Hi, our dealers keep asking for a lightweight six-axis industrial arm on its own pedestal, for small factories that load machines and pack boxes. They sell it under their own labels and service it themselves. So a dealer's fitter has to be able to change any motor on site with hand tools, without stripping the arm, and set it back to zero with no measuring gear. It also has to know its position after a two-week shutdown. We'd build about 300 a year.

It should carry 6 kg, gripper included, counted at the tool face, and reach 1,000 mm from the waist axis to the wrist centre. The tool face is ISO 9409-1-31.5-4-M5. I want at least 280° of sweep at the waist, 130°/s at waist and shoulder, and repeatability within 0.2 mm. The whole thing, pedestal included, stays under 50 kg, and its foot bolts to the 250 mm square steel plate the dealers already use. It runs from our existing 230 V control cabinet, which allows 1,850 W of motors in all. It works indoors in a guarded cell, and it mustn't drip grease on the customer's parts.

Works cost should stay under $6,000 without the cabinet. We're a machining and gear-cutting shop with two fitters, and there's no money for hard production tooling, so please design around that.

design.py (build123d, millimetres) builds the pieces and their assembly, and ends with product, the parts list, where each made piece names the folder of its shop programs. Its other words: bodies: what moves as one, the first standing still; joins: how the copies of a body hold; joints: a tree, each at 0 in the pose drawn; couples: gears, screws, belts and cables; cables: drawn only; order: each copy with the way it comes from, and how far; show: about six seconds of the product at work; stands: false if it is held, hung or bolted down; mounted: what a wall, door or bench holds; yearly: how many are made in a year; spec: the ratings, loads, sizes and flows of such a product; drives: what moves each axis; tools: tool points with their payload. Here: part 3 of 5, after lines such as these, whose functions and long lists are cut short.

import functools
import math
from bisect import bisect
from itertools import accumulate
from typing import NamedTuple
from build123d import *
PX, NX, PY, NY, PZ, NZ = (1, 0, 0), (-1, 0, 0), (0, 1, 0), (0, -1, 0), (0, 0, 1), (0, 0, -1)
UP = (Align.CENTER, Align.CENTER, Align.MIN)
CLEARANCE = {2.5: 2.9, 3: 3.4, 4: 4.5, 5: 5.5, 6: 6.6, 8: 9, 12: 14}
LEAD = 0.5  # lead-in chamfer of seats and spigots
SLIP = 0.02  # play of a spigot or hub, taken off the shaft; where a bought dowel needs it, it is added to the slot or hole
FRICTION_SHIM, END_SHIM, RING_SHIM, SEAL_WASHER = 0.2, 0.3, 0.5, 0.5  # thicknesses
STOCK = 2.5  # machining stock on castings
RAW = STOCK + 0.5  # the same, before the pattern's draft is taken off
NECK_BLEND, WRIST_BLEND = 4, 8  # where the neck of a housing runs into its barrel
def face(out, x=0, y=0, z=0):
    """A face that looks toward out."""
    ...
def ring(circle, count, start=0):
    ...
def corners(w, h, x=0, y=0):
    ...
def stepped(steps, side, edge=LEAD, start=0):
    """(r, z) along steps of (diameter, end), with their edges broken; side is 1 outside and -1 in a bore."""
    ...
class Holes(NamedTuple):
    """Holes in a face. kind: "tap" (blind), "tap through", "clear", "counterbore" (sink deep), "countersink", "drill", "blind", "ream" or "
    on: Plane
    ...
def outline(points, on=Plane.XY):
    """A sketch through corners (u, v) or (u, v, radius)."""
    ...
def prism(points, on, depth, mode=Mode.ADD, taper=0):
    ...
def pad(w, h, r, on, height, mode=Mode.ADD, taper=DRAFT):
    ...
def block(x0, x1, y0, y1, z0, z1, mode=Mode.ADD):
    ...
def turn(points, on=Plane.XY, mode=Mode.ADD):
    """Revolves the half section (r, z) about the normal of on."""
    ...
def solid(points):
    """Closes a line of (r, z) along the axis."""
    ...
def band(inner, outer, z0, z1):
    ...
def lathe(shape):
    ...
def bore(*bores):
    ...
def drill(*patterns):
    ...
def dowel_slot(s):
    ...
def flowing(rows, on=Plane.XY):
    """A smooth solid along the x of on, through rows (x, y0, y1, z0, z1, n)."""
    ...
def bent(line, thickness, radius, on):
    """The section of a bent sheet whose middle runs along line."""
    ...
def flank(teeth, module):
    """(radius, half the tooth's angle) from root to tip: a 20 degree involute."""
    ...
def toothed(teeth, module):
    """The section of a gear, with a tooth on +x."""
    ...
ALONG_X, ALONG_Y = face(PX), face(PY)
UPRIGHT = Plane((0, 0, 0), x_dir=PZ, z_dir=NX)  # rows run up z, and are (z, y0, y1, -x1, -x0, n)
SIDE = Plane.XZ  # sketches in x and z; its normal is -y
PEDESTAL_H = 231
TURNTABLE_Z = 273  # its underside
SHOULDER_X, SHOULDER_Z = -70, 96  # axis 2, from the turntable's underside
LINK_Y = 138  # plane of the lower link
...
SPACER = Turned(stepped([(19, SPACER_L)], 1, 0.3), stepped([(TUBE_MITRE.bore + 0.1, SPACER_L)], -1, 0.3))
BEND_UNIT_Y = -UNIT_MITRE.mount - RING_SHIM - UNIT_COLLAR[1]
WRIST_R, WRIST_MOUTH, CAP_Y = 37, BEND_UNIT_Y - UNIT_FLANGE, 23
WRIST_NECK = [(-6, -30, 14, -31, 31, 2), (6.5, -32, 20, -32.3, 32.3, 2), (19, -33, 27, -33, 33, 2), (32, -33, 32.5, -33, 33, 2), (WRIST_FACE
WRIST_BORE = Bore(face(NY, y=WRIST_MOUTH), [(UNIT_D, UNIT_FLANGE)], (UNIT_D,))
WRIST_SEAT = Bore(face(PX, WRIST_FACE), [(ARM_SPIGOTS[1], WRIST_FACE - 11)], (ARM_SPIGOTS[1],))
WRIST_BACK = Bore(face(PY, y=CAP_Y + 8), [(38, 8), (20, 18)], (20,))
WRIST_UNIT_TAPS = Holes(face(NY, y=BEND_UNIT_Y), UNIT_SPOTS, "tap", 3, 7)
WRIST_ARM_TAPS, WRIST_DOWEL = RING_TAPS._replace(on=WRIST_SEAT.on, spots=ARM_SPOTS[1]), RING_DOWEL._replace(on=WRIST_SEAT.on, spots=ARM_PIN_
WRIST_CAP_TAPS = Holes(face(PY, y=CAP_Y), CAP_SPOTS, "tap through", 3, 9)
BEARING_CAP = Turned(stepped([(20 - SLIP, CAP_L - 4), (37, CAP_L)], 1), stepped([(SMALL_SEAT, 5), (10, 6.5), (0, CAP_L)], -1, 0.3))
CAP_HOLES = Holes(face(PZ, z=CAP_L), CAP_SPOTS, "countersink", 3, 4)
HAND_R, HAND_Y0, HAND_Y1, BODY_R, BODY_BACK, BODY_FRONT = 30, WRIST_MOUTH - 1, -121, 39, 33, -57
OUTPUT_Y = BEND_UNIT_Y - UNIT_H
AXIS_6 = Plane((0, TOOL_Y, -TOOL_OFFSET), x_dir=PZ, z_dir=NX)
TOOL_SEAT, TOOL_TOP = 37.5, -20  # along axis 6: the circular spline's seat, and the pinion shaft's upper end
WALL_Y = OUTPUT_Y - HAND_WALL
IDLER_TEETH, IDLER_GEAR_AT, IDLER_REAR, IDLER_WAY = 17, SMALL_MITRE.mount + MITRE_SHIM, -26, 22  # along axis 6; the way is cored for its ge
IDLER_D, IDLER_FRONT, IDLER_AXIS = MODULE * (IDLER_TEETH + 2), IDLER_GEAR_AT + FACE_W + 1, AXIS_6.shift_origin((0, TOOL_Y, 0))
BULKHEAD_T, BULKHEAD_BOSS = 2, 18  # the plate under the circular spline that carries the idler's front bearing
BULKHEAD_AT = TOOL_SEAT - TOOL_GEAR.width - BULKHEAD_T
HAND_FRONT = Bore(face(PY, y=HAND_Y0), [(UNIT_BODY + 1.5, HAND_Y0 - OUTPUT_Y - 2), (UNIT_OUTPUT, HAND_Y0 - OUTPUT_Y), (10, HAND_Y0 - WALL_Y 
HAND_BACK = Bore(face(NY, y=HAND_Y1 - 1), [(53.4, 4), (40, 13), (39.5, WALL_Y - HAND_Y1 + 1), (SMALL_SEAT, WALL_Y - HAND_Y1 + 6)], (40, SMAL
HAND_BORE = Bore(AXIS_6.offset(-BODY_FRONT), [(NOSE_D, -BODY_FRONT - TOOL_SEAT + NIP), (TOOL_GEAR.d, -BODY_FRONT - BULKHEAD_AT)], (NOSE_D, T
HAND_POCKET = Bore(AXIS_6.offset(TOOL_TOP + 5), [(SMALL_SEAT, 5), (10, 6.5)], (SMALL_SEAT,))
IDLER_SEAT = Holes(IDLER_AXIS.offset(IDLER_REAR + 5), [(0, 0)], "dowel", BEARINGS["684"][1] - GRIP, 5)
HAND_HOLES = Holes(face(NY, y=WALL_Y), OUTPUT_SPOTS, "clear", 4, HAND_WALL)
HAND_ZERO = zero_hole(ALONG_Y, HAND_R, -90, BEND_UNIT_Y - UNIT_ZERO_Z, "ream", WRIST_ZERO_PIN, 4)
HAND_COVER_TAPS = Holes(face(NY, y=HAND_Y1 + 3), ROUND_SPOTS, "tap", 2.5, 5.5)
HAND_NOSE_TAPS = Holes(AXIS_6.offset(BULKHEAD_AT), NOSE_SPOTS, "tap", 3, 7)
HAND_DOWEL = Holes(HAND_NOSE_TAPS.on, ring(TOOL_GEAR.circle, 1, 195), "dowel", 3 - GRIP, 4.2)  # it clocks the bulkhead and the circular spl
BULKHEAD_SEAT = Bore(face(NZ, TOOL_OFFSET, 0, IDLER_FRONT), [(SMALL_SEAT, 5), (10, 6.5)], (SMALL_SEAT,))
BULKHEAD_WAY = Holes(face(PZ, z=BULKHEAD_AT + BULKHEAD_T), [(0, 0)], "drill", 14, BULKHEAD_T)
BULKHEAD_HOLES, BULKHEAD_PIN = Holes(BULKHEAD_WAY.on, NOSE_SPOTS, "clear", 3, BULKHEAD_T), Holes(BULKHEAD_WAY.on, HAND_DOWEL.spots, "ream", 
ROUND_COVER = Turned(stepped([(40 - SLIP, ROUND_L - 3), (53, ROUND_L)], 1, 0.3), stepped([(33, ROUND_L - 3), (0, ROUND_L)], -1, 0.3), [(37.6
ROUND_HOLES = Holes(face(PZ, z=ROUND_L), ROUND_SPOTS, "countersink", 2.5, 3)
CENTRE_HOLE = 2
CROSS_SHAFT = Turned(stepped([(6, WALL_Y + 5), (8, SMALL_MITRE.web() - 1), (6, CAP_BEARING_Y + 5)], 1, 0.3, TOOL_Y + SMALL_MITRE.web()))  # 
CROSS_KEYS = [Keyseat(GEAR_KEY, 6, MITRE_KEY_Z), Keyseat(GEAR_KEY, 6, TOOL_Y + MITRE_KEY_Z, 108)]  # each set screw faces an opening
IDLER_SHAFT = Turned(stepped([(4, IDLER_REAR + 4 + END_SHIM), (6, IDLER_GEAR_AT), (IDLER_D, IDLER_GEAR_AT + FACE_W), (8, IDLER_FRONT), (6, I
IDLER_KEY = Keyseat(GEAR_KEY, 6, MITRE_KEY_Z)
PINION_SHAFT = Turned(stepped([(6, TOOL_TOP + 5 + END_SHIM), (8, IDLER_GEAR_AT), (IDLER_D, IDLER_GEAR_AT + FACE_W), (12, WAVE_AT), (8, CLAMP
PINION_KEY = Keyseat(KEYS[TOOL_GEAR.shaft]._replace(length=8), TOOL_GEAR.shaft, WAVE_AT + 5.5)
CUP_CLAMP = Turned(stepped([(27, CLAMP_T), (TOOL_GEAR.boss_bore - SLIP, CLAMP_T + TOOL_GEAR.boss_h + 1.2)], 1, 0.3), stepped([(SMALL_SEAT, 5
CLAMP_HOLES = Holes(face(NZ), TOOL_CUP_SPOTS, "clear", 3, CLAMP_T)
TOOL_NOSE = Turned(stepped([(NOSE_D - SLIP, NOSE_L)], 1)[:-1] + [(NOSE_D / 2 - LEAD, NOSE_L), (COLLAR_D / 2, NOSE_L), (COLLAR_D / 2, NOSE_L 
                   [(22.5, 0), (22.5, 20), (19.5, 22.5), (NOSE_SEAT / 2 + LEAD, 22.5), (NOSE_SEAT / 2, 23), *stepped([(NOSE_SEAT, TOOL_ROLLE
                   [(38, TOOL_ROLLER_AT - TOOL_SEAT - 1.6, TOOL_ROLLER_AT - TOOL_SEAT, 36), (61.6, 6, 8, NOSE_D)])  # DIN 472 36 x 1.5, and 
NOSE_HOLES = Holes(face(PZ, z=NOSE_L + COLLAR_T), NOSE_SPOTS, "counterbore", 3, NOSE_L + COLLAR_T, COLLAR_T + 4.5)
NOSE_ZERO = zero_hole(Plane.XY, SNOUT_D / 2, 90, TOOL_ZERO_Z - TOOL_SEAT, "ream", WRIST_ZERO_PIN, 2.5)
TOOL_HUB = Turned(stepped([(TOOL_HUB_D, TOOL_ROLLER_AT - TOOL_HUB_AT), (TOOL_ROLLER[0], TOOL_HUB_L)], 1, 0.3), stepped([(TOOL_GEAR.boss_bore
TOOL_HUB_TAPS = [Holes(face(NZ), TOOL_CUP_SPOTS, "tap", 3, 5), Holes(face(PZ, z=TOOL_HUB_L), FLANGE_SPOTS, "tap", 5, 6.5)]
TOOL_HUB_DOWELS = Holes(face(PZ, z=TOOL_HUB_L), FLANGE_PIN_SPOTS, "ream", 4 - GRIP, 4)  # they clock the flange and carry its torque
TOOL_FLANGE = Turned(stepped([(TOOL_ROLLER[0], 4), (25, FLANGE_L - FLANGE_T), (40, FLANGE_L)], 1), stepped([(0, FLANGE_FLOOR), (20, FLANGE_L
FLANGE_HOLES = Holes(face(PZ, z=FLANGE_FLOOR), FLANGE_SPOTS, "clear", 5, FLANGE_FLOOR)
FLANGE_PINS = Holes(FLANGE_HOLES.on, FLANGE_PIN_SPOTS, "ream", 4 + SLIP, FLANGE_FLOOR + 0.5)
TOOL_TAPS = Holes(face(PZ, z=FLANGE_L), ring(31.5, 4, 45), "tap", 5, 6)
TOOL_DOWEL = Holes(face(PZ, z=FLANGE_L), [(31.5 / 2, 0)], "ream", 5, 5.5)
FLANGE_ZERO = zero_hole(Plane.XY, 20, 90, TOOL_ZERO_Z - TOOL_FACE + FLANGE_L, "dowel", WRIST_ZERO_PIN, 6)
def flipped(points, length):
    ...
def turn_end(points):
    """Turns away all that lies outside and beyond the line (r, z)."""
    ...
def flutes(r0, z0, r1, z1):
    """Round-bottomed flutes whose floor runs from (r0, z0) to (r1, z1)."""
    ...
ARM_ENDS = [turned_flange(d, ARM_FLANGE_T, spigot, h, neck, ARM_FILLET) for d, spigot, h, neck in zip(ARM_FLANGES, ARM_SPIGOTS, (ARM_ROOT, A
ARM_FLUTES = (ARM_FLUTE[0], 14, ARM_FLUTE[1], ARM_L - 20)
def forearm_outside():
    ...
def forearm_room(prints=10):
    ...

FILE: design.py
def make_forearm():
    with BuildPart() as arm:
        add(forearm_outside())
        add(forearm_room(), mode=Mode.SUBTRACT)
        turn_end(ARM_ENDS[0])
        turn_end(flipped(ARM_ENDS[1], ARM_L)[::-1])
        bore(ARM_BORE)
        turn(band(20, *ARM_GROOVE[:3]), mode=Mode.SUBTRACT)
        flutes(*ARM_FLUTES)
        drill(*ARM_HOLES, ARM_PIN, ARM_ZERO)
        dowel_slot(ARM_SLOT)
    return arm.part


@functools.cache
def elbow_head_outside():
    with BuildPart() as outside:
        turn([(0, HEAD_Y0 - RAW), (HEAD_R, HEAD_Y0 - RAW), (HEAD_R, 114, 25), (45, HEAD_Y1 + STOCK), (0, HEAD_Y1 + STOCK + 1.5)], ALONG_Y)
        add(flowing(HEAD_NECK, UPRIGHT))
        fillet(outside.edges(Select.NEW), NECK_BLEND)
    return outside.part


@functools.cache
def elbow_head_rooms():
    with BuildPart() as gear_room:
        turn(solid([(37.5, HEAD_Y0 - 5), (37.5, 84), (31.5, 85), (31.5, SPLINE_Y + 2), (40, SPLINE_Y + 3), (40, HEAD_Y1 + 5)]), ALONG_Y)
    with BuildPart() as neck_room:
        turn([(0, -7), (33.5, -7), (33.5, HEAD_ROOF.origin.Z - HEAD_FOOT - 1, 3), (0, HEAD_ROOF.origin.Z - HEAD_FOOT)], face(PZ, 0, LINK_Y, HEAD_FOOT))
    return gear_room.part, neck_room.part


def make_elbow_head():
    with BuildPart() as head:
        add(elbow_head_outside())
        add(elbow_head_rooms(), mode=Mode.SUBTRACT)
        block(-60, 60, 0, HEAD_Y0, -60, 60, Mode.SUBTRACT)
        block(-60, 60, 0, 200, -90, HEAD_FOOT, Mode.SUBTRACT)
        block(-60, 60, HEAD_Y1, 200, SHELF_Z, 60, Mode.SUBTRACT)
        bore(HEAD_FRONT, HEAD_BACK, HEAD_SEAT, LIFT_SEAT)
        drill(HEAD_TAPS, HEAD_DOWEL, HEAD_RETAINER_TAPS, HEAD_STOP_TAPS, HEAD_STOP_DOWELS, HEAD_SPLINE_TAPS, HEAD_CABLE_WAY, HEAD_SPLITTER_TAPS, HEAD_EARTH, HEAD_BRACKET_TAPS, LIFT_TAP)
    return head.part


@functools.cache
def elbow_housing_outside():
    with BuildPart() as outside:
        pad(CASTING_W, CASTING_H + 2 * STOCK, 6, face(PX), CASTING_X1 + STOCK, taper=1.2)
        pad(CASTING_W, CASTING_H + 2 * STOCK, 6, face(NX), -CASE_X0, taper=1.2)
        turn(solid([(NOSE_ROOT + 0.1, CASE_X0 + 1), (NOSE_ROOT - 0.1, ROLL_UNIT_X - STOCK)]), ALONG_X)
        turn([(0, 58), (BARREL_R - 5, 58), (BARREL_R, 63), (BARREL_R, BARREL_Y + RAW), (0, BARREL_Y + RAW)], ALONG_Y)
        pad(LUG_Y[1] - LUG_Y[0], LUG_W, 2, face(NX, CASE_X0, sum(LUG_Y) / 2), LUG_R + CASE_X0)
    return outside.part


@functools.cache
def elbow_housing_room():
    with BuildPart() as room:
        prism(GEAR_ROOM, face(PX, ROOM_X), CASTING_X1 - ROOM_X + 5)
        pad(WINDOW_X - ROOM_X, WINDOW_H - 1, 4, face(NY, (WINDOW_X + ROOM_X) / 2, -50), CASTING_W / 2 - 45, taper=0)
        turn(solid([(23.5, 50), (23, 83, 3)]), ALONG_Y)
        turn(solid([(HOLLOW_BODY / 2 - STOCK, ROOM_X + 1), (HOLLOW_BODY / 2 - RAW, ROLL_UNIT_X - 5)]), ALONG_X)
    return room.part


def make_elbow_housing():
    with BuildPart() as housing:
        add(elbow_housing_outside())
        add(elbow_housing_room(), mode=Mode.SUBTRACT)
        block(CASTING_X1, 60, -70, 70, -60, 60, Mode.SUBTRACT)
        block(-70, ROLL_UNIT_X, -70, CASE_W / 2, -60, 60, Mode.SUBTRACT)
        block(-70, 60, -70, LID_Y, -60, 60, Mode.SUBTRACT)
        for side in (-1, 1):
            block(-60, 60, -70, 70, side * CASTING_H / 2, side * 60, Mode.SUBTRACT)
        r, shoulder = BARREL_END[0] / 2, -BARREL_END[1]
        turn([(0, 0), (r - LEAD, 0), (r, -LEAD), (r, shoulder), (40, shoulder), (40, 10), (0, 10)], face(PY, y=BARREL_Y), Mode.SUBTRACT)
        bore(ROLL_BORE)
        drill(ROLL_TAPS, BARREL_HOLES, PLATE_TAPS, PLATE_DOWELS, *COVER_TAPS, PORTS, LID_TAPS, ELBOW_ZERO)
    return housing.part


@functools.cache
def wrist_housing_outside():
    with BuildPart() as outside:
        turn([(0, WRIST_MOUTH - RAW), (WRIST_R, WRIST_MOUTH - RAW), (WRIST_R, 14, 14), (23, CAP_Y + 2, 8), (0, CAP_Y + 3)], ALONG_Y)
        add(flowing(WRIST_NECK))
        fillet(outside.edges(Select.NEW), WRIST_BLEND)
    return outside.part


@functools.cache
def wrist_housing_room():
    with BuildPart() as room:
        turn(solid([(31.5, WRIST_MOUTH - 5), (31.5, BEND_UNIT_Y - 3), (24, BEND_UNIT_Y - 2.5), (24, 15.5, 6), (7.5, 16), (7.5, CAP_Y + 5)]), ALONG_Y)
        turn(solid([(14.5, 0), (17.5, 16), (17.5, WRIST_FACE + 5)]), ALONG_X)
    return room.part


def make_wrist_housing():
    with BuildPart() as housing:
        add(wrist_housing_outside())
        add(wrist_housing_room(), mode=Mode.SUBTRACT)
        block(-50, 50, -60, WRIST_MOUTH, -50, 50, Mode.SUBTRACT)
        block(WRIST_FACE, 60, -50, 50, -50, 50, Mode.SUBTRACT)
        bore(WRIST_BORE, WRIST_SEAT, WRIST_BACK)
        drill(WRIST_UNIT_TAPS, WRIST_ARM_TAPS, WRIST_DOWEL, WRIST_CAP_TAPS)
    return housing.part


@functools.cache
def hand_housing_outside():
    with BuildPart() as outside:
        turn([(0, -BODY_BACK - 1.5), (BODY_R, -BODY_BACK, 17), (BODY_R, -BODY_FRONT + RAW), (0, -BODY_FRONT + RAW)], AXIS_6)
        turn(solid([(HAND_R - 0.5, HAND_Y1 - 0.3, 2), (HAND_R + 0.6, TOOL_Y), (HAND_R - 0.5, HAND_Y0 + STOCK)]), ALONG_Y)
        fillet(outside.edges(Select.NEW), NECK_BLEND)
        turn(solid([(23, OUTPUT_Y + 4.5, 2), (23.8, HAND_Y0 + 5)]), ALONG_Y, Mode.SUBTRACT)
    return outside.part


@functools.cache
def hand_housing_room():
    with BuildPart() as body:
        turn(solid([(31, -26, 11), (31, BULKHEAD_AT - 10, 3)]), AXIS_6)
        block(-60, 60, WALL_Y - 2, HAND_Y1 + 12, -60, 60, Mode.INTERSECT)
        turn(solid([(12, -30), (11, TOOL_TOP + 5, 2)]), AXIS_6, Mode.SUBTRACT)
        turn(solid([(10, -30), (9, IDLER_REAR + 5, 1)]), IDLER_AXIS, Mode.SUBTRACT)
    with BuildPart() as room:
        add(body.part)
        turn(solid([(14, 10), (17.5, BULKHEAD_AT + 2.5), (27.5, BULKHEAD_AT + 3), (28, -BODY_FRONT + 5)]), AXIS_6)
        turn(solid([(IDLER_WAY / 2, 10), (IDLER_WAY / 2, BULKHEAD_AT + 4)]), IDLER_AXIS)
        turn(solid([(15, WALL_Y - 2.5), (17.5, HAND_Y1 + 12), (17.5, HAND_Y1 - 5)]), ALONG_Y)
    return room.part

def make_hand_housing():
    with BuildPart() as housing:
        add(hand_housing_outside())
        add(hand_housing_room(), mode=Mode.SUBTRACT)
        block(-60, 60, HAND_Y0, 0, -60, 60, Mode.SUBTRACT)
        block(-80, BODY_FRONT, -140, 0, -70, 70, Mode.SUBTRACT)
        bore(HAND_FRONT, HAND_BACK, HAND_BORE, HAND_POCKET)
        drill(HAND_HOLES, HAND_COVER_TAPS, HAND_NOSE_TAPS, HAND_DOWEL, IDLER_SEAT, HAND_ZERO)
    return housing.part


# ================================================================ turned and milled pieces
def turned_piece(shape, *holes):
    with BuildPart() as piece:
        lathe(shape)
        drill(*holes)
    return piece.part


def keyway(key, shaft, z0, z1):
    """In a hub, on -x."""
    block(-shaft / 2 - key.proud, 0, -key.size / 2, key.size / 2, z0, z1, Mode.SUBTRACT)


def keyseats(*seats):
    for seat in seats:
        with BuildSketch(seat.floor()) as slot:
            SlotOverall(seat.key.length, seat.key.size)
        extrude(slot.sketch, amount=seat.key.sunk + 0.5, mode=Mode.SUBTRACT)


def make_stop_blade():
    with BuildPart() as blade:
        lathe(STOP_BLADE)
        for side in (-1, 1):
            block(-BLADE_D, BLADE_D, side * BLADE_T / 2, side * BLADE_D, BLADE_BOSS_H, BLADE_TOP, Mode.SUBTRACT)
    return blade.part


def make_input_shaft():
    with BuildPart() as shaft:
        lathe(INPUT_SHAFT)
        keyway(KEYS[SHOULDER_MOTOR.shaft], SHOULDER_MOTOR.shaft, INPUT_Y, INPUT_FLOOR - INPUT_RELIEF)
        keyseats(INPUT_KEY)
        drill(INPUT_TAP)
    return shaft.part


def make_clamp_disc():
    return turned_piece(CLAMP_DISC, DISC_HOLES)


def make_shoulder_hub():
    return turned_piece(SHOULDER_HUB, *SHOULDER_HUB_TAPS)


def make_bearing_case():
    return turned_piece(BEARING_CASE, BEARING_CASE_HOLES, SPLINE_HOLES, BEARING_CASE_TAPS)


def make_shoulder_retainer():
    return turned_piece(SHOULDER_RETAINER, SHOULDER_RETAINER_HOLES)


def make_shoulder_cover():
    return turned_piece(SHOULDER_COVER, SHOULDER_COVER_HOLES)


def make_bearing_retainer():
    return turned_piece(RETAINER, RETAINER_HOLES, RETAINER_STOPS, RETAINER_PINS)


def make_seal_sleeve():
    return turned_piece(SEAL_SLEEVE)


def make_elbow_hub():
    return turned_piece(ELBOW_HUB, *HUB_TAPS)


def make_motor_adapter():
    return turned_piece(ADAPTER, ADAPTER_HOLES, ADAPTER_POCKETS, ADAPTER_TAPS)


def make_roll_ring():
    return turned_piece(ROLL_RING, RING_HOLES, RING_TAPS, RING_DOWEL, RING_ZERO)


def make_nose_cover():
    return turned_piece(NOSE_COVER, NOSE_COVER_HOLES, NOSE_COVER_POCKETS, NOSE_COVER_ZERO)


def make_spacer():
    return turned_piece(SPACER)


def make_bearing_cap():
    return turned_piece(BEARING_CAP, CAP_HOLES)


def make_round_cover():
    return turned_piece(ROUND_COVER, ROUND_HOLES)


def make_cup_clamp():
    return turned_piece(CUP_CLAMP, CLAMP_HOLES)


def make_tool_nose():
    return turned_piece(TOOL_NOSE, NOSE_HOLES, NOSE_ZERO)


def make_tool_hub():
    return turned_piece(TOOL_HUB, *TOOL_HUB_TAPS, TOOL_HUB_DOWELS)


def make_tool_flange():
    return turned_piece(TOOL_FLANGE, FLANGE_HOLES, FLANGE_PINS, TOOL_TAPS, TOOL_DOWEL, FLANGE_ZERO)


def elbow_stop_plan():
    """Its middle lies on +x."""
    edge = BUFFER_R + ELBOW_BUFFER[0] / 2 + 2
    end = [Vector(u, -v).rotate(Axis.Z, BLOCK_REACH) for u, v in ((0, BLOCK_SEAT), (edge, BLOCK_SEAT), (edge, BLOCK_SEAT + BLOCK_END))]
    half = [(end[0].X, end[0].Y), (end[1].X, end[1].Y, 1), (end[2].X, end[2].Y, 6), (BLOCK_OUT, BLOCK_BACK / 2, 20)]
    with BuildSketch() as plan:
        add(outline(half + [(x, -y, *radius) for x, y, *radius in half[::-1]]))
        Circle(BLOCK_IN, mode=Mode.SUBTRACT)
    return plan.sketch


def make_elbow_stop():
    with BuildPart() as stop:
        extrude(elbow_stop_plan(), amount=BLOCK_H, dir=PZ)
        drill(BLOCK_HOLES, BLOCK_PINS, *BLOCK_TAPS, BLOCK_ZERO)
    return stop.part


def make_bulkhead():
    with BuildPart() as bulkhead:
        turn(solid([((TOOL_GEAR.d - SLIP) / 2, BULKHEAD_AT), ((TOOL_GEAR.d - SLIP) / 2, BULKHEAD_AT + BULKHEAD_T)]))
        turn(solid([(BULKHEAD_BOSS / 2, IDLER_FRONT), (BULKHEAD_BOSS / 2, BULKHEAD_AT)]), face(PZ, TOOL_OFFSET))
        bore(BULKHEAD_SEAT)
        drill(BULKHEAD_WAY, BULKHEAD_HOLES, BULKHEAD_PIN)
    return bulkhead.part


def make_motor_plate():
    with BuildPart() as plate:
        pad(PLATE_W, PLATE_H, PLATE_R, face(PX, CASTING_X1), PLATE_T, taper=0)
        bore(*PLATE_PILOTS, PLATE_BEARING)
        drill(PLATE_HOLES, PLATE_PIN, PLATE_MOTOR_TAPS, PLATE_SPLITTER_TAPS, PLATE_EARTH)
        dowel_slot(PLATE_SLOT)
    return plate.part


def cut_teeth(teeth, z):
    with BuildSketch(Plane.XY.offset(z)) as gaps:
        Circle(MODULE * teeth)
        add(toothed(teeth, MODULE), mode=Mode.SUBTRACT)
    extrude(gaps.sketch, amount=FACE_W, mode=Mode.SUBTRACT)


def spur_gear(gear, *holes):
    with BuildPart() as wheel:
        lathe(gear.blank())
        cut_teeth(gear.teeth, gear.hub[1])
        if gear.key:
            keyway(gear.key, gear.shaft, 0, gear.length())
            drill(gear.screw())
        drill(*holes)
    return wheel.part


def make_roll_wheel():
    return spur_gear(WHEELS["roll"], ROLL_WHEEL_HOLES)


def make_bend_wheel():
    return spur_gear(WHEELS["bend"])


def make_tool_wheel():
    return spur_gear(WHEELS["tool"])


def make_roll_pinion():
    return spur_gear(PINIONS["roll"])


def make_bend_pinion():
    return spur_gear(PINIONS["bend"])


def make_tool_pinion():
    return spur_gear(PINIONS["tool"])


def keyed_shaft(shape, seats):
    with BuildPart() as shaft:
        lathe(shape)
        keyseats(*seats)
    return shaft.part


def make_bend_tube():
    return keyed_shaft(BEND_TUBE, TUBE_KEYS)


def make_tool_rod():
    return keyed_shaft(TOOL_ROD, ROD_KEYS)


def make_cross_shaft():
    return keyed_shaft(CROSS_SHAFT, CROSS_KEYS)


def geared_shaft(shape, seat):
    """It has a centre hole in each end."""
    with BuildPart() as shaft:
        lathe(shape)
        cut_teeth(IDLER_TEETH, IDLER_GEAR_AT)
        keyseats(seat)
        for end in (face(NZ, z=shape.outer[0][1]), face(PZ, z=shape.outer[-1][1])):
            turn([(0, 0), (CENTRE_HOLE / 2, 0), (0, -CENTRE_HOLE * math.cos(math.radians(30)))], end, Mode.SUBTRACT)
    return shaft.part


def make_idler_shaft():
    return geared_shaft(IDLER_SHAFT, IDLER_KEY)


def make_pinion_shaft():
    return geared_shaft(PINION_SHAFT, PINION_KEY)


# ================================================================ sheet pieces
MID, SET_BACK, GAP = SHEET / 2, SHEET + BEND_R, 0.3  # middle of the sheet, start of a bend from its outside, play at a corner


def fold(line, on, start, end, thickness=SHEET, radius=BEND_R):
    extrude(bent(line, thickness, radius, on.offset(start)), amount=end - start, dir=on.z_dir)


def clinch_holes(h):
    return h._replace(on=h.on.offset(-SHEET), kind="drill", size=CLINCH[h.size][0])


def make_box_chassis():
    x, y, top = BOX_L / 2, BOX_W / 2, BOX_H - SET_BACK
    with BuildPart() as chassis:
        fold([(-y + SHEET + GAP, MID), (y - MID, MID), (y - MID, top)], ALONG_X, -x + SHEET + GAP, x - SET_BACK - 1)
        fold([(0, MID), (x - MID, MID), (x - MID, top)], SIDE, -y + SET_BACK + 1, y - SHEET - GAP)
        block(0, x, y - SHEET, y, SET_BACK + 2, top)
        drill(BOX_FLOOR, STANDOFF_HOLES, *HOOD_SCREWS, SIGNAL_HOLE, POWER_HOLE, POWER_NUTS, GLAND_HOLES, EARTH_HOLE)
    return chassis.part


def make_box_hood():
    x, y, top = BOX_L / 2, BOX_W / 2, BOX_H - MID
    with BuildPart() as hood:
        fold([(-y + MID, 0), (-y + MID, top), (y - SHEET - MID, top), (y - SHEET - MID, BOX_H - HOOD_LIP)], ALONG_X, -x + SET_BACK + 1, x - SHEET - SET_BACK - 1)
        fold([(-x + MID, 0), (-x + MID, top), (x - SHEET - MID, top), (x - SHEET - MID, BOX_H - HOOD_LIP)], SIDE, -y + SHEET + SET_BACK + 1, y - SET_BACK - 1)
        block(-x, x, -y, -y + SHEET, 0, BOX_H - SET_BACK - 2)
        block(-x, -x + SHEET, -y + SHEET + GAP, y, 0, BOX_H - SET_BACK - 2)
        drill(*map(clinch_holes, HOOD_SCREWS))
    return hood.part


def make_rear_cover():
    y, z, rear = CASE_W / 2 - MID, CASE_H / 2 - MID, CASE_X1 - SHEET - MID
    with BuildPart() as cover:
        fold([(-y, -CASE_H / 2), (-y, z), (y, z), (y, -CASE_H / 2)], ALONG_X, CASE_X0, CASE_X1)
        block(CASE_X0, COVER_FAR_X, CASE_W / 2 - SET_BACK - 1, CASE_W, -CASE_H, CASE_H, Mode.SUBTRACT)  # the barrel passes here
        block(CASE_X1 - SHEET - SET_BACK - 1, CASE_X1, -COVER_LIP_W / 2 - 1.5, COVER_LIP_W / 2 + 1.5, 0, CASE_H, Mode.SUBTRACT)
        fold([(100, z), (rear, z), (rear, CASE_H / 2 - COVER_LIP)], SIDE, -COVER_LIP_W / 2, COVER_LIP_W / 2)
        (x, down), = COVER_GROMMET.spots
        block(x - COVER_SLIT / 2, x + COVER_SLIT / 2, 0, CASE_W, -CASE_H, -down, Mode.SUBTRACT)
        drill(COVER_HOLES, clinch_holes(REAR_HOLES), COVER_GROMMET)
    return cover.part


def make_rear_pan():
    y, z = CASE_W / 2 - SHEET - GAP, CASE_H / 2
    with BuildPart() as pan:
        fold([(CASE_X0, -z + MID), (CASE_X1 - MID, -z + MID), (CASE_X1 - MID, z - SHEET - 1)], SIDE, -y, y)
        drill(PAN_HOLES, REAR_HOLES, PAN_CLAMP_NUTS)
    return pan.part


def make_cable_bracket():
    with BuildPart() as bracket:
        fold(BRACKET, SIDE, -BRACKET_Y[1], -BRACKET_Y[0], BRACKET_T, BRACKET_T)
        block(BRACKET[0][0], BRACKET_ROOT[0], BRACKET_Y[0], BRACKET_ROOT[1], MOTOR_PAD_Z, MOTOR_PAD_Z + BRACKET_T)
        knee = [ARM_BEND.origin - Vector(PY) * 10, ARM_BEND.origin, ARM_BEND.from_local_coords((0, ARM_LEG[0][1]))]
        fold([(p.Y, p.Z) for p in knee], ALONG_X, BRACKET_ARM[0], BRACKET_ROOT[0], BRACKET_T, BRACKET_T)
        prism(ARM_LEG, ARM_BEND.offset(-BRACKET_T / 2), BRACKET_T)
        block(-20, BRACKET_NOTCH[0], 0, BRACKET_NOTCH[1], 0, 60, Mode.SUBTRACT)  # round the waist motor
        drill(BRACKET_HOLES, TRUNK_CLAMP_TAPS)
    return bracket.part


def make_loop_bracket():
    with BuildPart() as bracket:
        prism(LOOP_BRACKET, Plane.XY, BRACKET_T)
        drill(LOOP_BRACKET_HOLES, LOOP_BRACKET_TAPS)
    return bracket.part


def make_gear_lid():
    with BuildPart() as lid:
        prism(LID, Plane.XY, LID_T)
        drill(LID_HOLES)
    return lid.part


def flat_ring(inside, outside, holes):
    with BuildPart() as washer:
        turn(band(inside, outside, 0, holes.depth))
        drill(holes)
    return washer.part


def make_cup_ring():
    return flat_ring(CUP_RING_BORE, CUP_RING_D, CUP_RING_HOLES)


def make_shoulder_cup_ring():
    return flat_ring(BIG_RING_BORE, BIG_RING_D, BIG_RING_HOLES)


def make_bearing_keeper():
    return flat_ring(KEEPER_BORE, KEEPER_D, KEEPER_HOLES)


def make_battery_board():
    with BuildPart() as board:
        Box(BOARD_L, BOARD_W, BOARD_T, align=UP)
        with Locations(*BOARD_SPOTS, *[(side * HOLDER_HOLES / 2, CELL_Y) for side in (-1, 1)]):
            Hole(1.6)
    return board.part


# ================================================================ bought units
def motor_holes(m):
    return Holes(face(PZ, z=m.flange), ring(m.circle, 4, 45), "clear", m.screw, m.flange)

def make_servo_case(m):
    """Flange on z = 0, then stator, brake and encoder; the plugs are on +x."""
    brake, encoder, notch = round(0.56 * m.length), m.length - 20, m.circle / 2
    with BuildPart() as case:
        pad(m.frame, m.frame, m.frame / 12, Plane.XY, m.flange, taper=0)
        with BuildSketch(Plane.XY.offset(m.flange)):
            RectangleRounded(m.body, m.body, 2)
            Rectangle(1.15 * m.body, 1.15 * m.body, rotation=45, mode=Mode.INTERSECT)
            with PolarLocations(min(notch, 0.6 * m.body), 4, 45):  # the way of the key
                Circle(m.screw + 0.5, mode=Mode.SUBTRACT)
        extrude(amount=m.length - m.flange)
        for z in (brake, encoder):  # joints of the housing
            with BuildSketch(Plane.XY.offset(z)):
                Rectangle(m.frame + 2, m.frame + 2)
                Rectangle(m.body - 0.8, m.body - 0.8, mode=Mode.SUBTRACT)
            extrude(amount=0.6, mode=Mode.SUBTRACT)
        if m.cap:
            width, length = m.cap
            with BuildSketch(Plane.XY.offset(m.length - length)):
                Rectangle(m.frame + 2, m.frame + 2)
                RectangleRounded(width, width, width / 4, mode=Mode.SUBTRACT)
            extrude(amount=length, mode=Mode.SUBTRACT)
        turn(solid([(m.pilot / 2 - 0.5, -3), (m.pilot / 2 - SLIP / 2, -2.5), (m.pilot / 2 - SLIP / 2, 0)]))
        for side in (-1, 1):
            pad(PLUG[1], PLUG[2], 2, face(PX, m.body / 2 - 1, side * PLUG_SPACING / 2, m.length - PLUG_BACK), PLUG[0] + 1, taper=0)
        turn(solid(rotor_line(m, 0.3)), mode=Mode.SUBTRACT)
        drill(motor_holes(m))
    return case.part


def rotor_line(m, air):
    """Shaft, magnet rotor, brake disc and encoder disc."""
    r, brake, encoder = m.shaft / 2 + air / 6, round(0.56 * m.length), m.length - 20
    discs = [(0.27 * m.body, m.flange + 8, brake - 8), (0.36 * m.body, brake + 8, brake + 11), (0.3 * m.body, encoder + 6, encoder + 7.5)]
    return [(r, -m.reach)] + [p for big, z0, z1 in discs for p in ((r, z0 - air), (big + air, z0 - air), (big + air, z1 + air), (r, z1 + air))][:-1]


def make_servo_rotor(m):
    with BuildPart() as rotor:
        turn(solid(rotor_line(m, 0)))
        chamfer(rotor.edges().sort_by(Axis.Z)[0], LEAD)
        keyseats(motor_key(m))
    return rotor.part


def motor_key(m):
    key = KEYS[m.shaft]
    return Keyseat(key, m.shaft, 2 + key.length / 2 - m.reach)


def make_key(k):
    with BuildPart() as key:
        with BuildSketch():
            SlotOverall(k.length, k.size)
        extrude(amount=k.size)
        chamfer(key.faces().sort_by(Axis.Z)[0].edges() + key.faces().sort_by(Axis.Z)[-1].edges(), k.edge)
    return key.part


def races(r, centres, size):
    """(r, z) of a face with a ridge of rolling elements at each centre."""
    return [p for z in centres for p in ((r, z - size), (r + size, z), (r, z + size))]


def make_cycloidal_case():
    r = CYCLO_CARRIER / 2 + 0.2
    with BuildPart() as case:
        turn(stepped([(CYCLO_BODY, -CYCLO_FLANGE), (CYCLO_D, 0), (CYCLO_PILOT - SLIP, CYCLO_PILOT_H)], 1, start=-CYCLO_BODY_H) + [(r, CYCLO_PILOT_H), *races(r, CYCLO_RACES, 2)[::-1], (r, -CYCLO_BODY_H)])
        drill(CASE_HOLES)
    return case.part


def make_cycloidal_carrier():
    r = CYCLO_CARRIER / 2 - SLIP / 2
    with BuildPart() as carrier:
        turn([(7, -CYCLO_OUT + 4), (0, -CYCLO_OUT + 4), (0, -CYCLO_OUT), (r - LEAD, -CYCLO_OUT), (r, -CYCLO_OUT + LEAD), *races(r, CYCLO_RACES, 2), (r, CYCLO_PILOT_H - 2), (7, CYCLO_PILOT_H - 2)])
        for z in (-18, -9):  # the gaps on either side of the cycloidal discs, between the carrier's flanges
            turn(band(22, CYCLO_CARRIER + 2, z - 0.4, z), mode=Mode.SUBTRACT)
        drill(CARRIER_TAPS)
    return carrier.part


def make_input_gear():
    """z = 0 is the motor's face."""
    end = WAIST_SEAT - MOTOR_PAD_Z - 24
    with BuildPart() as gear:
        turn(stepped([(12, -32.5), (INPUT_HUB, -5)], 1, start=end) + [(7, -5), (7, -30.2), (0, -30.2), (0, end)])
        keyway(KEYS[WAIST_MOTOR.shaft], WAIST_MOTOR.shaft, -30.2, 0)
        drill(INPUT_SCREW)
    return gear.part


def make_circular_spline(g, *holes):
    with BuildPart() as spline:
        turn(stepped([(g.d - SLIP, g.width)], 1) + [(g.cup / 2 + 0.15, g.width), (g.cup / 2 + 0.15, 0)])
        drill(Holes(face(PZ, z=g.width), ring(g.circle, g.count), "clear", g.screw, g.width), *holes)
    return spline.part


def make_flexspline(g):
    r, low, wall = g.cup / 2, -g.hang, 0.6
    with BuildPart() as cup:
        turn([(g.boss_bore / 2, low), (g.boss / 2, low), (g.boss / 2, low + 0.4), (r - 0.2, low + 0.4, 3), (r - 0.2, -0.5), (r, 0), (r, g.width - 0.5), (r - 0.2 - wall, g.width - 0.5),
              (r - 0.2 - wall, low + 0.4 + wall, 3 - wall), (g.boss / 2, low + 0.4 + wall), (g.boss / 2, low + g.boss_h), (g.boss_bore / 2, low + g.boss_h)])
        drill(boss_holes(g, low + g.boss_h))
    return cup.part


def boss_holes(g, z):
    return Holes(face(PZ, z=z), ring(g.boss_circle, g.boss_count), "clear", g.boss_screw, g.boss_h)


def make_friction_shim(g, d):
    with BuildPart() as shim:
        turn(band(g.boss_bore + 0.2, d, 0, FRICTION_SHIM))
        drill(boss_holes(g, FRICTION_SHIM))
    return shim.part


def wave_screws(g):
    z = g.hub_h / 2 + g.width * (g.hub_h > 0)
    return [Holes(on, [(0, 0)], "tap through", g.set_screw, (g.hub - g.shaft) / 2 + 1) for on in (face(PX, g.hub / 2, 0, z), face(PY, 0, g.hub / 2, z)) if g.set_screw]


def make_wave_generator(g):
    r, balls = g.cup / 2 - 0.9, 0.41 * g.cup
    with BuildPart() as plug:
        turn(band(g.shaft, 2 * r, 0, g.width - 0.5))
        turn(band(g.shaft, g.hub, *sorted((g.width / 2, g.hub_h + g.width * (g.hub_h > 0)))))
        turn(band(2 * balls - 2, 2 * balls + 2, g.width / 2, g.width), mode=Mode.SUBTRACT)  # the gap of its thin ball bearing
        keyway(KEYS[g.shaft], g.shaft, -g.hang, g.hang)
        drill(*wave_screws(g))
    return plug.part


def make_hollow_housing():
    up = (Align.CENTER, Align.CENTER, Align.MIN)
    with BuildPart() as case:
        with Locations((0, 0, -HOLLOW_DEPTH)):
            Cylinder(HOLLOW_BODY / 2, HOLLOW_DEPTH + HOLLOW_OUTZ - 1, align=up)
        chamfer(case.edges().filter_by(GeomType.CIRCLE), 0.8)
        Cylinder(HOLLOW_OD / 2, HOLLOW_FT, align=up)
        with Locations((0, 0, HOLLOW_FT)):
            with PolarLocations(HOLLOW_PCD / 2, HOLLOW_N):
                Hole(HOLLOW_HOLE / 2, HOLLOW_FT)
        with BuildSketch(Plane.XY.offset(0.2 * HOLLOW_DEPTH - HOLLOW_DEPTH)):  # joint of the input cover
            Circle(HOLLOW_BODY / 2 + 1)
            Circle(HOLLOW_BODY / 2 - 0.4, mode=Mode.SUBTRACT)
        extrude(amount=0.5, mode=Mode.SUBTRACT)
        with Locations((0, 0, -HOLLOW_DEPTH)):
            with PolarLocations(0.43 * HOLLOW_BODY, 6, start_angle=30):  # sunk screws of the cover
                Cylinder(0.035 * HOLLOW_BODY, 4, mode=Mode.SUBTRACT)
        with Locations((0, 0, 2)):  # the output turns in here, on its rollers
            Cylinder(HOLLOW_OUTD / 2 + 0.45, HOLLOW_OUTZ, align=up, mode=Mode.SUBTRACT)
        Hole(HOLLOW_SHAFT / 2 + 0.45)
    return case.part


def make_hollow_output():
    with BuildPart() as disc:
        with Locations((0, 0, 2.3)):
            Cylinder(HOLLOW_OUTD / 2, HOLLOW_OUTZ - 2.3, align=(Align.CENTER, Align.CENTER, Align.MIN))
        chamfer(disc.edges().filter_by(GeomType.CIRCLE), 0.5)
        with Locations((0, 0, HOLLOW_OUTZ)):
            with PolarLocations(HOLLOW_OPCD / 2, HOLLOW_ON):
                Hole(HOLLOW_OM / 2, 1.5 * HOLLOW_OM)
            Cylinder(HOLLOW_SHAFT / 2 + 2.5, 2, mode=Mode.SUBTRACT)  # seat of the shaft's seal
        Hole(HOLLOW_SHAFT / 2 + 0.45)
    return disc.part


def make_hollow_input_shaft():
    low, up = HOLLOW_OUTZ + 1 - HOLLOW_L, (Align.CENTER, Align.CENTER, Align.MIN)
    with BuildPart() as shaft:
        with Locations((0, 0, low)):
            Cylinder(HOLLOW_SHAFT / 2, HOLLOW_L, align=up)
            Cylinder(HOLLOW_IND / 2, -HOLLOW_DEPTH - 0.4 - low, align=up)
        with Locations((0, 0, low)):
            with PolarLocations(HOLLOW_IPCD / 2, 6):
                Cylinder(HOLLOW_IM / 2, 9, mode=Mode.SUBTRACT)
        Hole(HOLLOW_BORE / 2)
        chamfer(shaft.faces().sort_by(Axis.Z)[-1].edges(), 0.5)
    return shaft.part


def make_unit_housing():
    r = UNIT_OUTPUT / 2 + 0.2
    with BuildPart() as housing:
        turn(stepped([(UNIT_D - SLIP, UNIT_FLANGE), (UNIT_BODY, UNIT_BODY_H)], 1) + [(r, UNIT_BODY_H), *races(r, (20,), 2)[::-1], (r, 3), (UNIT_COLLAR[0] / 2 + 0.05, 3), (UNIT_COLLAR[0] / 2 + 0.05, 0)])
        drill(UNIT_HOLES, UNIT_ZERO)
    return housing.part


def make_unit_output():
    r, shaft = UNIT_OUTPUT / 2 - SLIP / 2, UNIT_SHAFT / 2 + 0.05
    with BuildPart() as output:
        turn([(r - 0.7, 4), (r, 4), *races(r, (20,), 2), (r, UNIT_H - LEAD), (r - LEAD, UNIT_H), (shaft, UNIT_H), (shaft, 15), (r - 0.7, 15)])
        drill(OUTPUT_TAPS)
    return output.part


def make_unit_input():
    r, wave, collar = UNIT_SHAFT / 2, UNIT_OUTPUT / 2 - 0.9, UNIT_COLLAR[0] / 2
    with BuildPart() as shaft:
        turn([(UNIT_BORE / 2, -UNIT_STUB), (r - LEAD, -UNIT_STUB), (r, -UNIT_STUB + LEAD), (r, -UNIT_COLLAR[1]), (collar, -UNIT_COLLAR[1]), (collar, 3.2), (r + 3, 3.2), (r + 3, 4.5), (wave, 4.5), (wave, 10.5), (r + 3, 10.5), (r + 3, 14.8), (r, 14.8), (r, UNIT_H - 2), (UNIT_BORE / 2, UNIT_H - 2)])
        keyseats(UNIT_KEY)
    return shaft.part


def make_mitre_gear(g):
    """The teeth are those of the spur gear on the back cone, tapering to the apex."""
    r, s = g.teeth * g.module / 2, math.sqrt(0.5)
    side = flank(g.teeth / s, g.module)
    side = [(side[0][0] - 0.3 * g.module, side[0][1])] + side[1:]
    toe, root = 1 - g.width * s / r, 1.25 * g.module * s
    across = [(back * math.cos(math.radians(a)), way * back * math.sin(math.radians(a))) for way in (-1, 1) for back, a in side[::-way]]
    tooth = Solid.make_loft([Wire.make_polygon([Vector(u * s, v, 2 * r - u * s) * k for u, v in across]) for k in (toe, 0.995)], ruled=True)
    with BuildPart() as gear:
        turn([(g.bore / 2, g.web()), ((r - root) * g.web() / (r + root), g.web()), (r - root, r + root), (r - root - 0.6, r + root + 0.6), (g.hub / 2, r + root + 0.6), (g.hub / 2, g.mount), (g.bore / 2, g.mount)])
        with PolarLocations(0, g.teeth):
            add(tooth)
        keyway(GEAR_KEY, g.bore, 0, g.mount)
        drill(g.screw())
    return gear.part


def make_inner_ring(d, outside, width):
    with BuildPart() as inner:
        r = d / 2 + 0.16 * (outside - d)
        turn([(r, 0), *races(r, (width / 2,), width / 8), (r, width)] + stepped([(d, width)], -1, 0.3)[::-1])
    return inner.part


def make_outer_ring(d, outside, width):
    with BuildPart() as outer:
        r = d / 2 + 0.16 * (outside - d) + 0.25
        turn(stepped([(outside, width)], 1, 0.3) + [(r, width), *races(r, (width / 2,), width / 8)[::-1], (r, 0)])
    return outer.part


def make_roller_inner(d, outside, width):
    r = (d + outside) / 4 - 0.5
    with BuildPart() as inner:
        turn([(r, 0), *races(r, (width / 2,), width / 4), (r, width)] + stepped([(d, width)], -1)[::-1])
    return inner.part


def make_roller_outer(d, outside, width):
    r = (d + outside) / 4 - 0.25
    with BuildPart() as outer:
        turn(stepped([(outside, width)], 1) + [(r, width), *races(r, (width / 2,), width / 4)[::-1], (r, 0)])
    return outer.part


def make_sleeve(d, outside, length):
    with BuildPart() as sleeve:
        turn(band(d, outside, 0, length))
    return sleeve.part


def make_lip_seal(d, outside, width):
    """The air side is on z = 0."""
    r, h = d / 2, (outside - d) / 2
    with BuildPart() as seal:
        turn([(r + a * h, b * width) for a, b in ((0.93, 0), (1, 0.1), (1, 1), (0.74, 1), (0.72, 0.28), (0.34, 0.28), (0.38, 0.8), (0.25, 0.95), (0, 0.72), (0.2, 0.28), (0.22, 0))])
    return seal.part


def make_o_ring(d, cord):
    with BuildPart() as o_ring:
        Torus((d + cord) / 2, cord / 2)
    return o_ring.part


def make_circlip(groove, thickness, width):
    """DIN 472, sprung into its groove."""
    with BuildPart() as clip:
        with BuildSketch():
            Circle(groove / 2)
            with Locations((0, -0.2 * width)):
                Circle(groove / 2 - 0.8 * width, mode=Mode.SUBTRACT)
            with PolarLocations(groove / 2 - 2.5, 2, -108, 72):
                Circle(2.2)
                Circle(0.9, mode=Mode.SUBTRACT)
            Rectangle(3, groove, align=(Align.CENTER, Align.MAX), mode=Mode.SUBTRACT)
        extrude(amount=thickness)
    return clip.part


SCREW_HEADS = {3: (5.5, 2.5), 4: (7, 3), 5: (8.5, 4), 6: (10, 5), 8: (13, 6)}  # ISO 4762: head, key
LOW_KEYS = {2.5: 1.5, 3: 2, 4: 2.5, 5: 3}


def make_screw(standard, d, length):
    r, tip = d / 2, 0.12 * d
    if standard == "ISO4762":
        head, key = SCREW_HEADS[d]
        line, top, deep = [(r, 0), (head / 2, 0), (head / 2, 0.9 * d), (0.45 * head, d)], d, 0.55 * d
    elif standard == "ISO7380":
        line, key, top, deep = [(r, 0), (0.95 * d, 0), (0.95 * d, 0.1 * d), (0.75 * d, 0.38 * d), (0.4 * d, 0.55 * d)], LOW_KEYS[d], 0.55 * d, 0.33 * d
    elif standard == "ISO10642":
        line, key, top, deep = [(r, -0.62 * d), (1.12 * d, 0)], LOW_KEYS[d], 0, 0.4 * d
    else:
        line, key, top, deep = [(r, 0)], d / 2, 0, 0.39 * d
    with BuildPart() as screw:
        turn(solid([(r - tip, -length), (r, tip - length), *line]))
        with BuildSketch(Plane.XY.offset(top)):
            RegularPolygon(key / 2, 6, major_radius=False)
        extrude(amount=-deep, mode=Mode.SUBTRACT)
    return screw.part


def make_pin(d, length):
    with BuildPart() as pin:
        turn(solid(stepped([(d, length)], 1, 0.1 * d)))
    return pin.part


def make_stud(d, length):
    with BuildPart() as stud:
        turn(solid([(d / 2, 0), (d / 2, length - 0.12 * d), (0.38 * d, length)]))
    return stud.part


def make_nut(d, across, height):
    with BuildPart() as nut:
        with BuildSketch():
            RegularPolygon(across / 2, 6, major_radius=False)
            Circle(d / 2, mode=Mode.SUBTRACT)
        extrude(amount=height)
    return nut.part


def make_clinch_nut(d):
    hole, body, height = CLINCH[d]
    with BuildPart() as nut:
        turn([(d / 2, -0.9), (hole / 2, -0.9), (hole / 2, 0), (body / 2, 0), (body / 2, height), (d / 2, height)])
    return nut.part


def plug_body(size, on, play, start, end, mode=Mode.ADD):
    """A cut corner keys it; the barb of its latch lies on +y, inside the socket."""
    w, h = size[0] / 2 + play, size[1] / 2 + play
    prism([(w, h, 2), (-w, h, 2), (-w, -h, 2), (w - 3, -h), (w, 3 - h)], on.offset(start), end - start, mode)
    barb = [(h - 0.5, -PLUG_IN + 1 - play), (h, -PLUG_IN + 1 - play), (h + BARB, -PLUG_IN + 3), (h + BARB, -PLUG_IN + 3.5 + play), (h - 0.5, -PLUG_IN + 3.5 + play)]
    prism(barb, Plane(on.origin, on.y_dir, on.x_dir).offset(-2 - play), 4 + 2 * play, mode)


def make_splitter(s):
    with BuildPart() as splitter:
        pad(s.length, s.width, s.corner, Plane.XY, s.height, taper=0)
        chamfer(splitter.faces().sort_by(Axis.Z)[-1].edges(), LEAD)
        with Locations(*s.spots()):
            Hole(CLEARANCE[3] / 2)
        for k, (size, _, _) in enumerate(s.sockets):
            plug_body(size, s.socket(k), 0.05, -PLUG_IN, 1, Mode.SUBTRACT)
    return splitter.part


def make_head_splitter():
    s = HEAD_SPLITTER
    with BuildPart() as splitter:
        pad(s.length, s.width, s.corner, face(PZ, SADDLE_X), s.height, taper=0)
        block(-s.length, 0, -s.width, s.width, SADDLE_LOW, s.height, Mode.SUBTRACT)
        turn(band(0, 2 * SADDLE_R, -s.width, s.width), face(PY, z=-SHELF_Z), Mode.SUBTRACT)
        turn(solid([(SADDLE_SPIGOT[0] / 2, 0), (SADDLE_SPIGOT[0] / 2, SADDLE_SPIGOT[1], 1)]), face(NZ))
        drill(SADDLE_HOLES)
        for k, (size, _, _) in enumerate(s.sockets):
            plug_body(size, s.socket(k), 0.05, -PLUG_IN, 1, Mode.SUBTRACT)
    return splitter.part


def make_plug(size):
    top = size[1] / 2
    with BuildPart() as body:
        plug_body(size, Plane.XY, 0, -PLUG_IN, PLUG_OUT)
        block(-2.5, 2.5, top - 1.8, top - 1, -PLUG_IN, 4, Mode.SUBTRACT)  # these slits free the latch
        for side in (-1, 1):
            block(side * 2, side * 2.5, top - 1.8, top + 1, -PLUG_IN, 4, Mode.SUBTRACT)
    return body.part


def make_cable_clamp(c):
    with BuildPart() as clamp:
        pad(c.length, c.width, 2, Plane.XY, c.height, taper=0)
        for d, x, z in c.ways:
            turn(band(0, d, -c.width, c.width), face(PY, x, 0, z), Mode.SUBTRACT)
            block(x, c.length, -c.width, c.width, z - 0.25, z + 0.25, Mode.SUBTRACT)  # its tiers close on the trunks
        drill(c.holes())
    return clamp.part


def make_socket_boot():
    r = BOOT_BORE / 2
    with BuildPart() as boot:
        turn([(r, 0), (r + BOOT_WALL, 0), (r + BOOT_WALL, BOOT_L, 6), (BOOT_OUTLET / 2, BOOT_L), (BOOT_OUTLET / 2, BOOT_L - BOOT_WALL), (r, BOOT_L - BOOT_WALL, 6 - BOOT_WALL)])
    return boot.part


def make_buffer(d, length):
    """Its plate lies on z = 0."""
    r, stud = d / 2, BUFFER_STUD[0] / 2
    with BuildPart() as buffer:
        turn(solid([(stud - LEAD, -BUFFER_STUD[1]), (stud, LEAD - BUFFER_STUD[1]), (stud, 0), (r, 0), (r, BUFFER_PLATE), (r - 0.2, BUFFER_PLATE), (BUFFER_TIP * r, length, 2)]))
    return buffer.part


def make_gland(cable):
    with BuildPart() as gland:
        turn([(cable / 2 + 0.1, -9), (10, -9), (10, 0), (11, 0), (11, 24, 4), (cable / 2 + 0.1, 24)])
        for z, height in ((0, 5), (8, 9)):
            with Locations((0, 0, z)):
                add(make_nut(20, 24, height))
    return gland.part


def make_split_gland():
    thread, way, across = SPLIT_GLAND
    grip = SPLIT_GLAND_OUT - SPLIT_GLAND_GRIP
    with BuildPart() as gland:
        turn([(way / 2, -SPLIT_GLAND_IN), (thread / 2, -SPLIT_GLAND_IN), (thread / 2, 0), (across / 2 - 1, 0), (across / 2 - 1, SPLIT_GLAND_OUT, 4), (0, SPLIT_GLAND_OUT), (0, grip), (way / 2, grip)])
        for z, height in ((0, 5), (10, 11)):
            with Locations((0, 0, z)):
                add(make_nut(thread, across, height))
        drill(*[Holes(face(PZ, z=SPLIT_GLAND_OUT), [(x, -z)], "drill", d, SPLIT_GLAND_GRIP) for (d, _, _), (x, z) in zip(TRUNK_CLAMP.ways[2:], GLAND_WAYS)])
    return gland.part


def make_power_socket():
    with BuildPart() as socket:
        pad(POWER_FLANGE, POWER_FLANGE, 4, Plane.XY, POWER_FLANGE_T, taper=0)
        turn([(0, -POWER_BACK), (POWER_SHELL / 2, -POWER_BACK), (POWER_SHELL / 2, 0), (22.2, 0), (22.2, 22), (19, 22), (19, 8), (0, 8)])
        with Locations(*[(x, y, 8) for x, y in ring(30, 14) + ring(19, 8) + ring(8, 4)]):
            Cylinder(0.8, 10, align=UP)
        drill(Holes(face(PZ, z=POWER_FLANGE_T), corners(POWER_PITCH, POWER_PITCH), "drill", 3.7, POWER_FLANGE_T))
    return socket.part


def make_signal_socket():
    """M23 panel socket with an M25 thread behind its collar."""
    with BuildPart() as socket:
        turn([(0, -14), (9, -14), (9, -10), (12.5, -10), (12.5, 0), (15, 0), (15, 3), (11.5, 3), (11.5, 16), (10, 16), (10, 5), (0, 5)])
        with Locations(*[(x, y, 5) for x, y in ring(13, 11) + ring(6.5, 5) + [(0, 0)]]):
            Cylinder(0.5, 8, align=UP)
    return socket.part


def make_grommet(hole, d, panel):
    with BuildPart() as grommet:
        r = hole / 2 + 2.5
        turn([(d / 2, 2), (r, 2, 0.8), (r, 0), (hole / 2, 0), (hole / 2, -panel), (r, -panel), (r, -panel - 2, 0.8), (d / 2, -panel - 2)])
    return grommet.part


def make_ring_terminal():
    with BuildPart() as terminal:
        with BuildSketch():
            Circle(4)
            Rectangle(14, 4, align=(Align.MIN, Align.CENTER))
            Circle(2.15, mode=Mode.SUBTRACT)
        extrude(amount=TERMINAL_T)
        block(TERMINAL_L / 2, TERMINAL_L, -2, 2, 0, 4)
    return terminal.part


def make_lock_washer(d):
    with BuildPart() as washer:
        with BuildSketch():
            Circle(d)
            Circle(d / 2 + 0.15, mode=Mode.SUBTRACT)
            with PolarLocations(d, 11):
                Rectangle(1.8, 0.4, mode=Mode.SUBTRACT)
        extrude(amount=WASHER_T)
    return washer.part


# ================================================================ where everything stands
def toward(frame, out, x=0, y=0, z=0):
    return frame * face(out, x, y, z).location


def along_arm(frame, x, way=1):
    """On the forearm's axis, with the set screw toward the window; way -1 points to the wrist."""
    return frame * AXIAL.offset(x).location * Rot(90 - 90 * way, 0, 0)


def set_screw(frame, holes, shaft, length):
    """Its tip bears on the shaft."""
    return holes.places(frame, holes.on.origin.dot(holes.on.z_dir) - shaft / 2 - length)[0]


def meshed(frame, teeth, mate, mate_teeth):
    """frame, turned so that its gear's gaps face the teeth of the gear on mate."""
    def bearing(a, b):
        x, y, _ = (a.inverse() * b * Pos(0, 0, 1)).position
        return math.degrees(math.atan2(y, x))
    return frame * Rot(0, 0, (bearing(frame, mate) + (bearing(mate, frame) * mate_teeth + 180) / teeth) % (360 / teeth))


def dowels(holes, frame):
    """They stand on the floors of their holes."""
    return holes.places(frame, holes.depth)


GROUND, OVER = Location(), Rot(180, 0, 0)
BASE, TABLE = Pos(0, 0, PEDESTAL_H), Pos(0, 0, TURNTABLE_Z)
SHOULDER = TABLE * Pos(SHOULDER_X, 0, SHOULDER_Z)
LINK = SHOULDER * Rot(0, LEAN, 0)
HEAD = LINK * Pos(0, 0, UPPER_ARM)
ELBOW = HEAD * Rot(0, -LEAN - DROP, 0)
BOX = ELBOW * Pos(0, FOREARM_Y, 0)
ARM = BOX * Rot(ROLL, 0, 0)
WRIST = ARM * Pos(-FOREARM, 0, 0)
HAND = WRIST * Rot(0, -BEND, 0)
TOOL = HAND * AXIS_6.location

WAIST_UNIT, CHEEK_AXIS, HUB_AXIS = TABLE * Pos(0, 0, WAIST_SEAT), toward(SHOULDER, PY), toward(LINK, PY)
SPINDLE, TUBE_END = LINK * Pos(0, LINK_Y, HOUSING_TOP), toward(ARM, NX, ARM_X)
RING, RETAINER_AT = toward(ARM, NX, RING_X), toward(HEAD, PY, y=ROLLER_Y - RETAINER_L)
SHOULDER_LID, ADAPTER_AT = toward(LINK, PY, y=HOUSING_Y1 - 6), toward(HEAD, PY, y=SPLINE_Y + ELBOW_GEAR.width)
ELBOW_WAVE = toward(HEAD, PY, y=SPLINE_Y) * Rot(0, 0, 90)
CUP_RING = toward(ELBOW, PY, y=SPLINE_Y - ELBOW_GEAR.hang + ELBOW_GEAR.boss_h)
MOTOR = {"waist": TABLE * Pos(0, 0, MOTOR_PAD_Z) * Rot(0, 0, 90), "shoulder": toward(SHOULDER, NY, y=MOTOR_PAD_Y) * Rot(0, 0, -90), "elbow": ADAPTER_AT * Pos(0, 0, ADAPTER_T) * Rot(0, 0, 90)}
INPUT_AXIS, SHOULDER_WAVE = MOTOR["shoulder"] * Pos(0, 0, MOTOR_PAD_Y) * OVER, MOTOR["shoulder"] * Pos(0, 0, MOTOR_PAD_Y - SPLINE_END)
BIG_RING = toward(LINK, NY, y=CUP_END_Y - SHOULDER_GEAR.boss_h)
BLOCK_AT, SHOULDER_GLAND = RETAINER_AT * OVER * Rot(0, 0, STOP_MIDDLE), toward(LINK, PY, y=HOUSING_Y1)
ROLL_UNIT, NOSE_COVER_AT, LID_AT = toward(BOX, NX, ROLL_UNIT_X), toward(BOX, NX, ROLL_UNIT_X - HOLLOW_FT), BOX * LID_TAPS.on.location
MOTOR_SEAT = {axis: BOX * PLATE_FACE.location * Pos(spot) for axis, spot in MOTOR_AT.items()}
MOTOR |= {axis: seat * Rot(0, 0, PLUG_SIDE[axis]) for axis, seat in MOTOR_SEAT.items()}
WHEEL_AT = {axis: along_arm(BOX, MESH_X[axis] - gear.hub[1]) for axis, gear in WHEELS.items()}
ROTOR = {axis: meshed(seat, PINIONS[axis].teeth, WHEEL_AT[axis], WHEELS[axis].teeth) for axis, seat in MOTOR_SEAT.items()}
TO_MESH = {axis: x - CASTING_X1 - PLATE_T for axis, x in MESH_X.items()}
PINION_AT = {axis: ROTOR[axis] * Pos(0, 0, TO_MESH[axis] + PINIONS[axis].length()) * OVER for axis in ("roll", "bend")} | {"tool": ROTOR["tool"] * Pos(0, 0, TO_MESH["tool"] - PINIONS["tool"].hub[1])}
TUBE_AT, ROD_AT, APEX = along_arm(BOX, TUBE_X, -1), along_arm(BOX, ROD_X, -1), along_arm(BOX, -FOREARM)
UNIT_APEX = toward(WRIST, NY) * Rot(0, 0, 180 / UNIT_MITRE.teeth + ROLL)
CROSS_APEX = toward(WRIST, PY) * Rot(0, 0, 180 / SMALL_MITRE.teeth + ROLL)
HAND_APEX = CROSS_APEX * Pos(0, 0, TOOL_Y) * Rot(0, 0, CROSS_KEYS[1].angle)
IDLER_APEX = meshed(HAND * IDLER_AXIS.location, SMALL_MITRE.teeth, HAND_APEX, SMALL_MITRE.teeth)
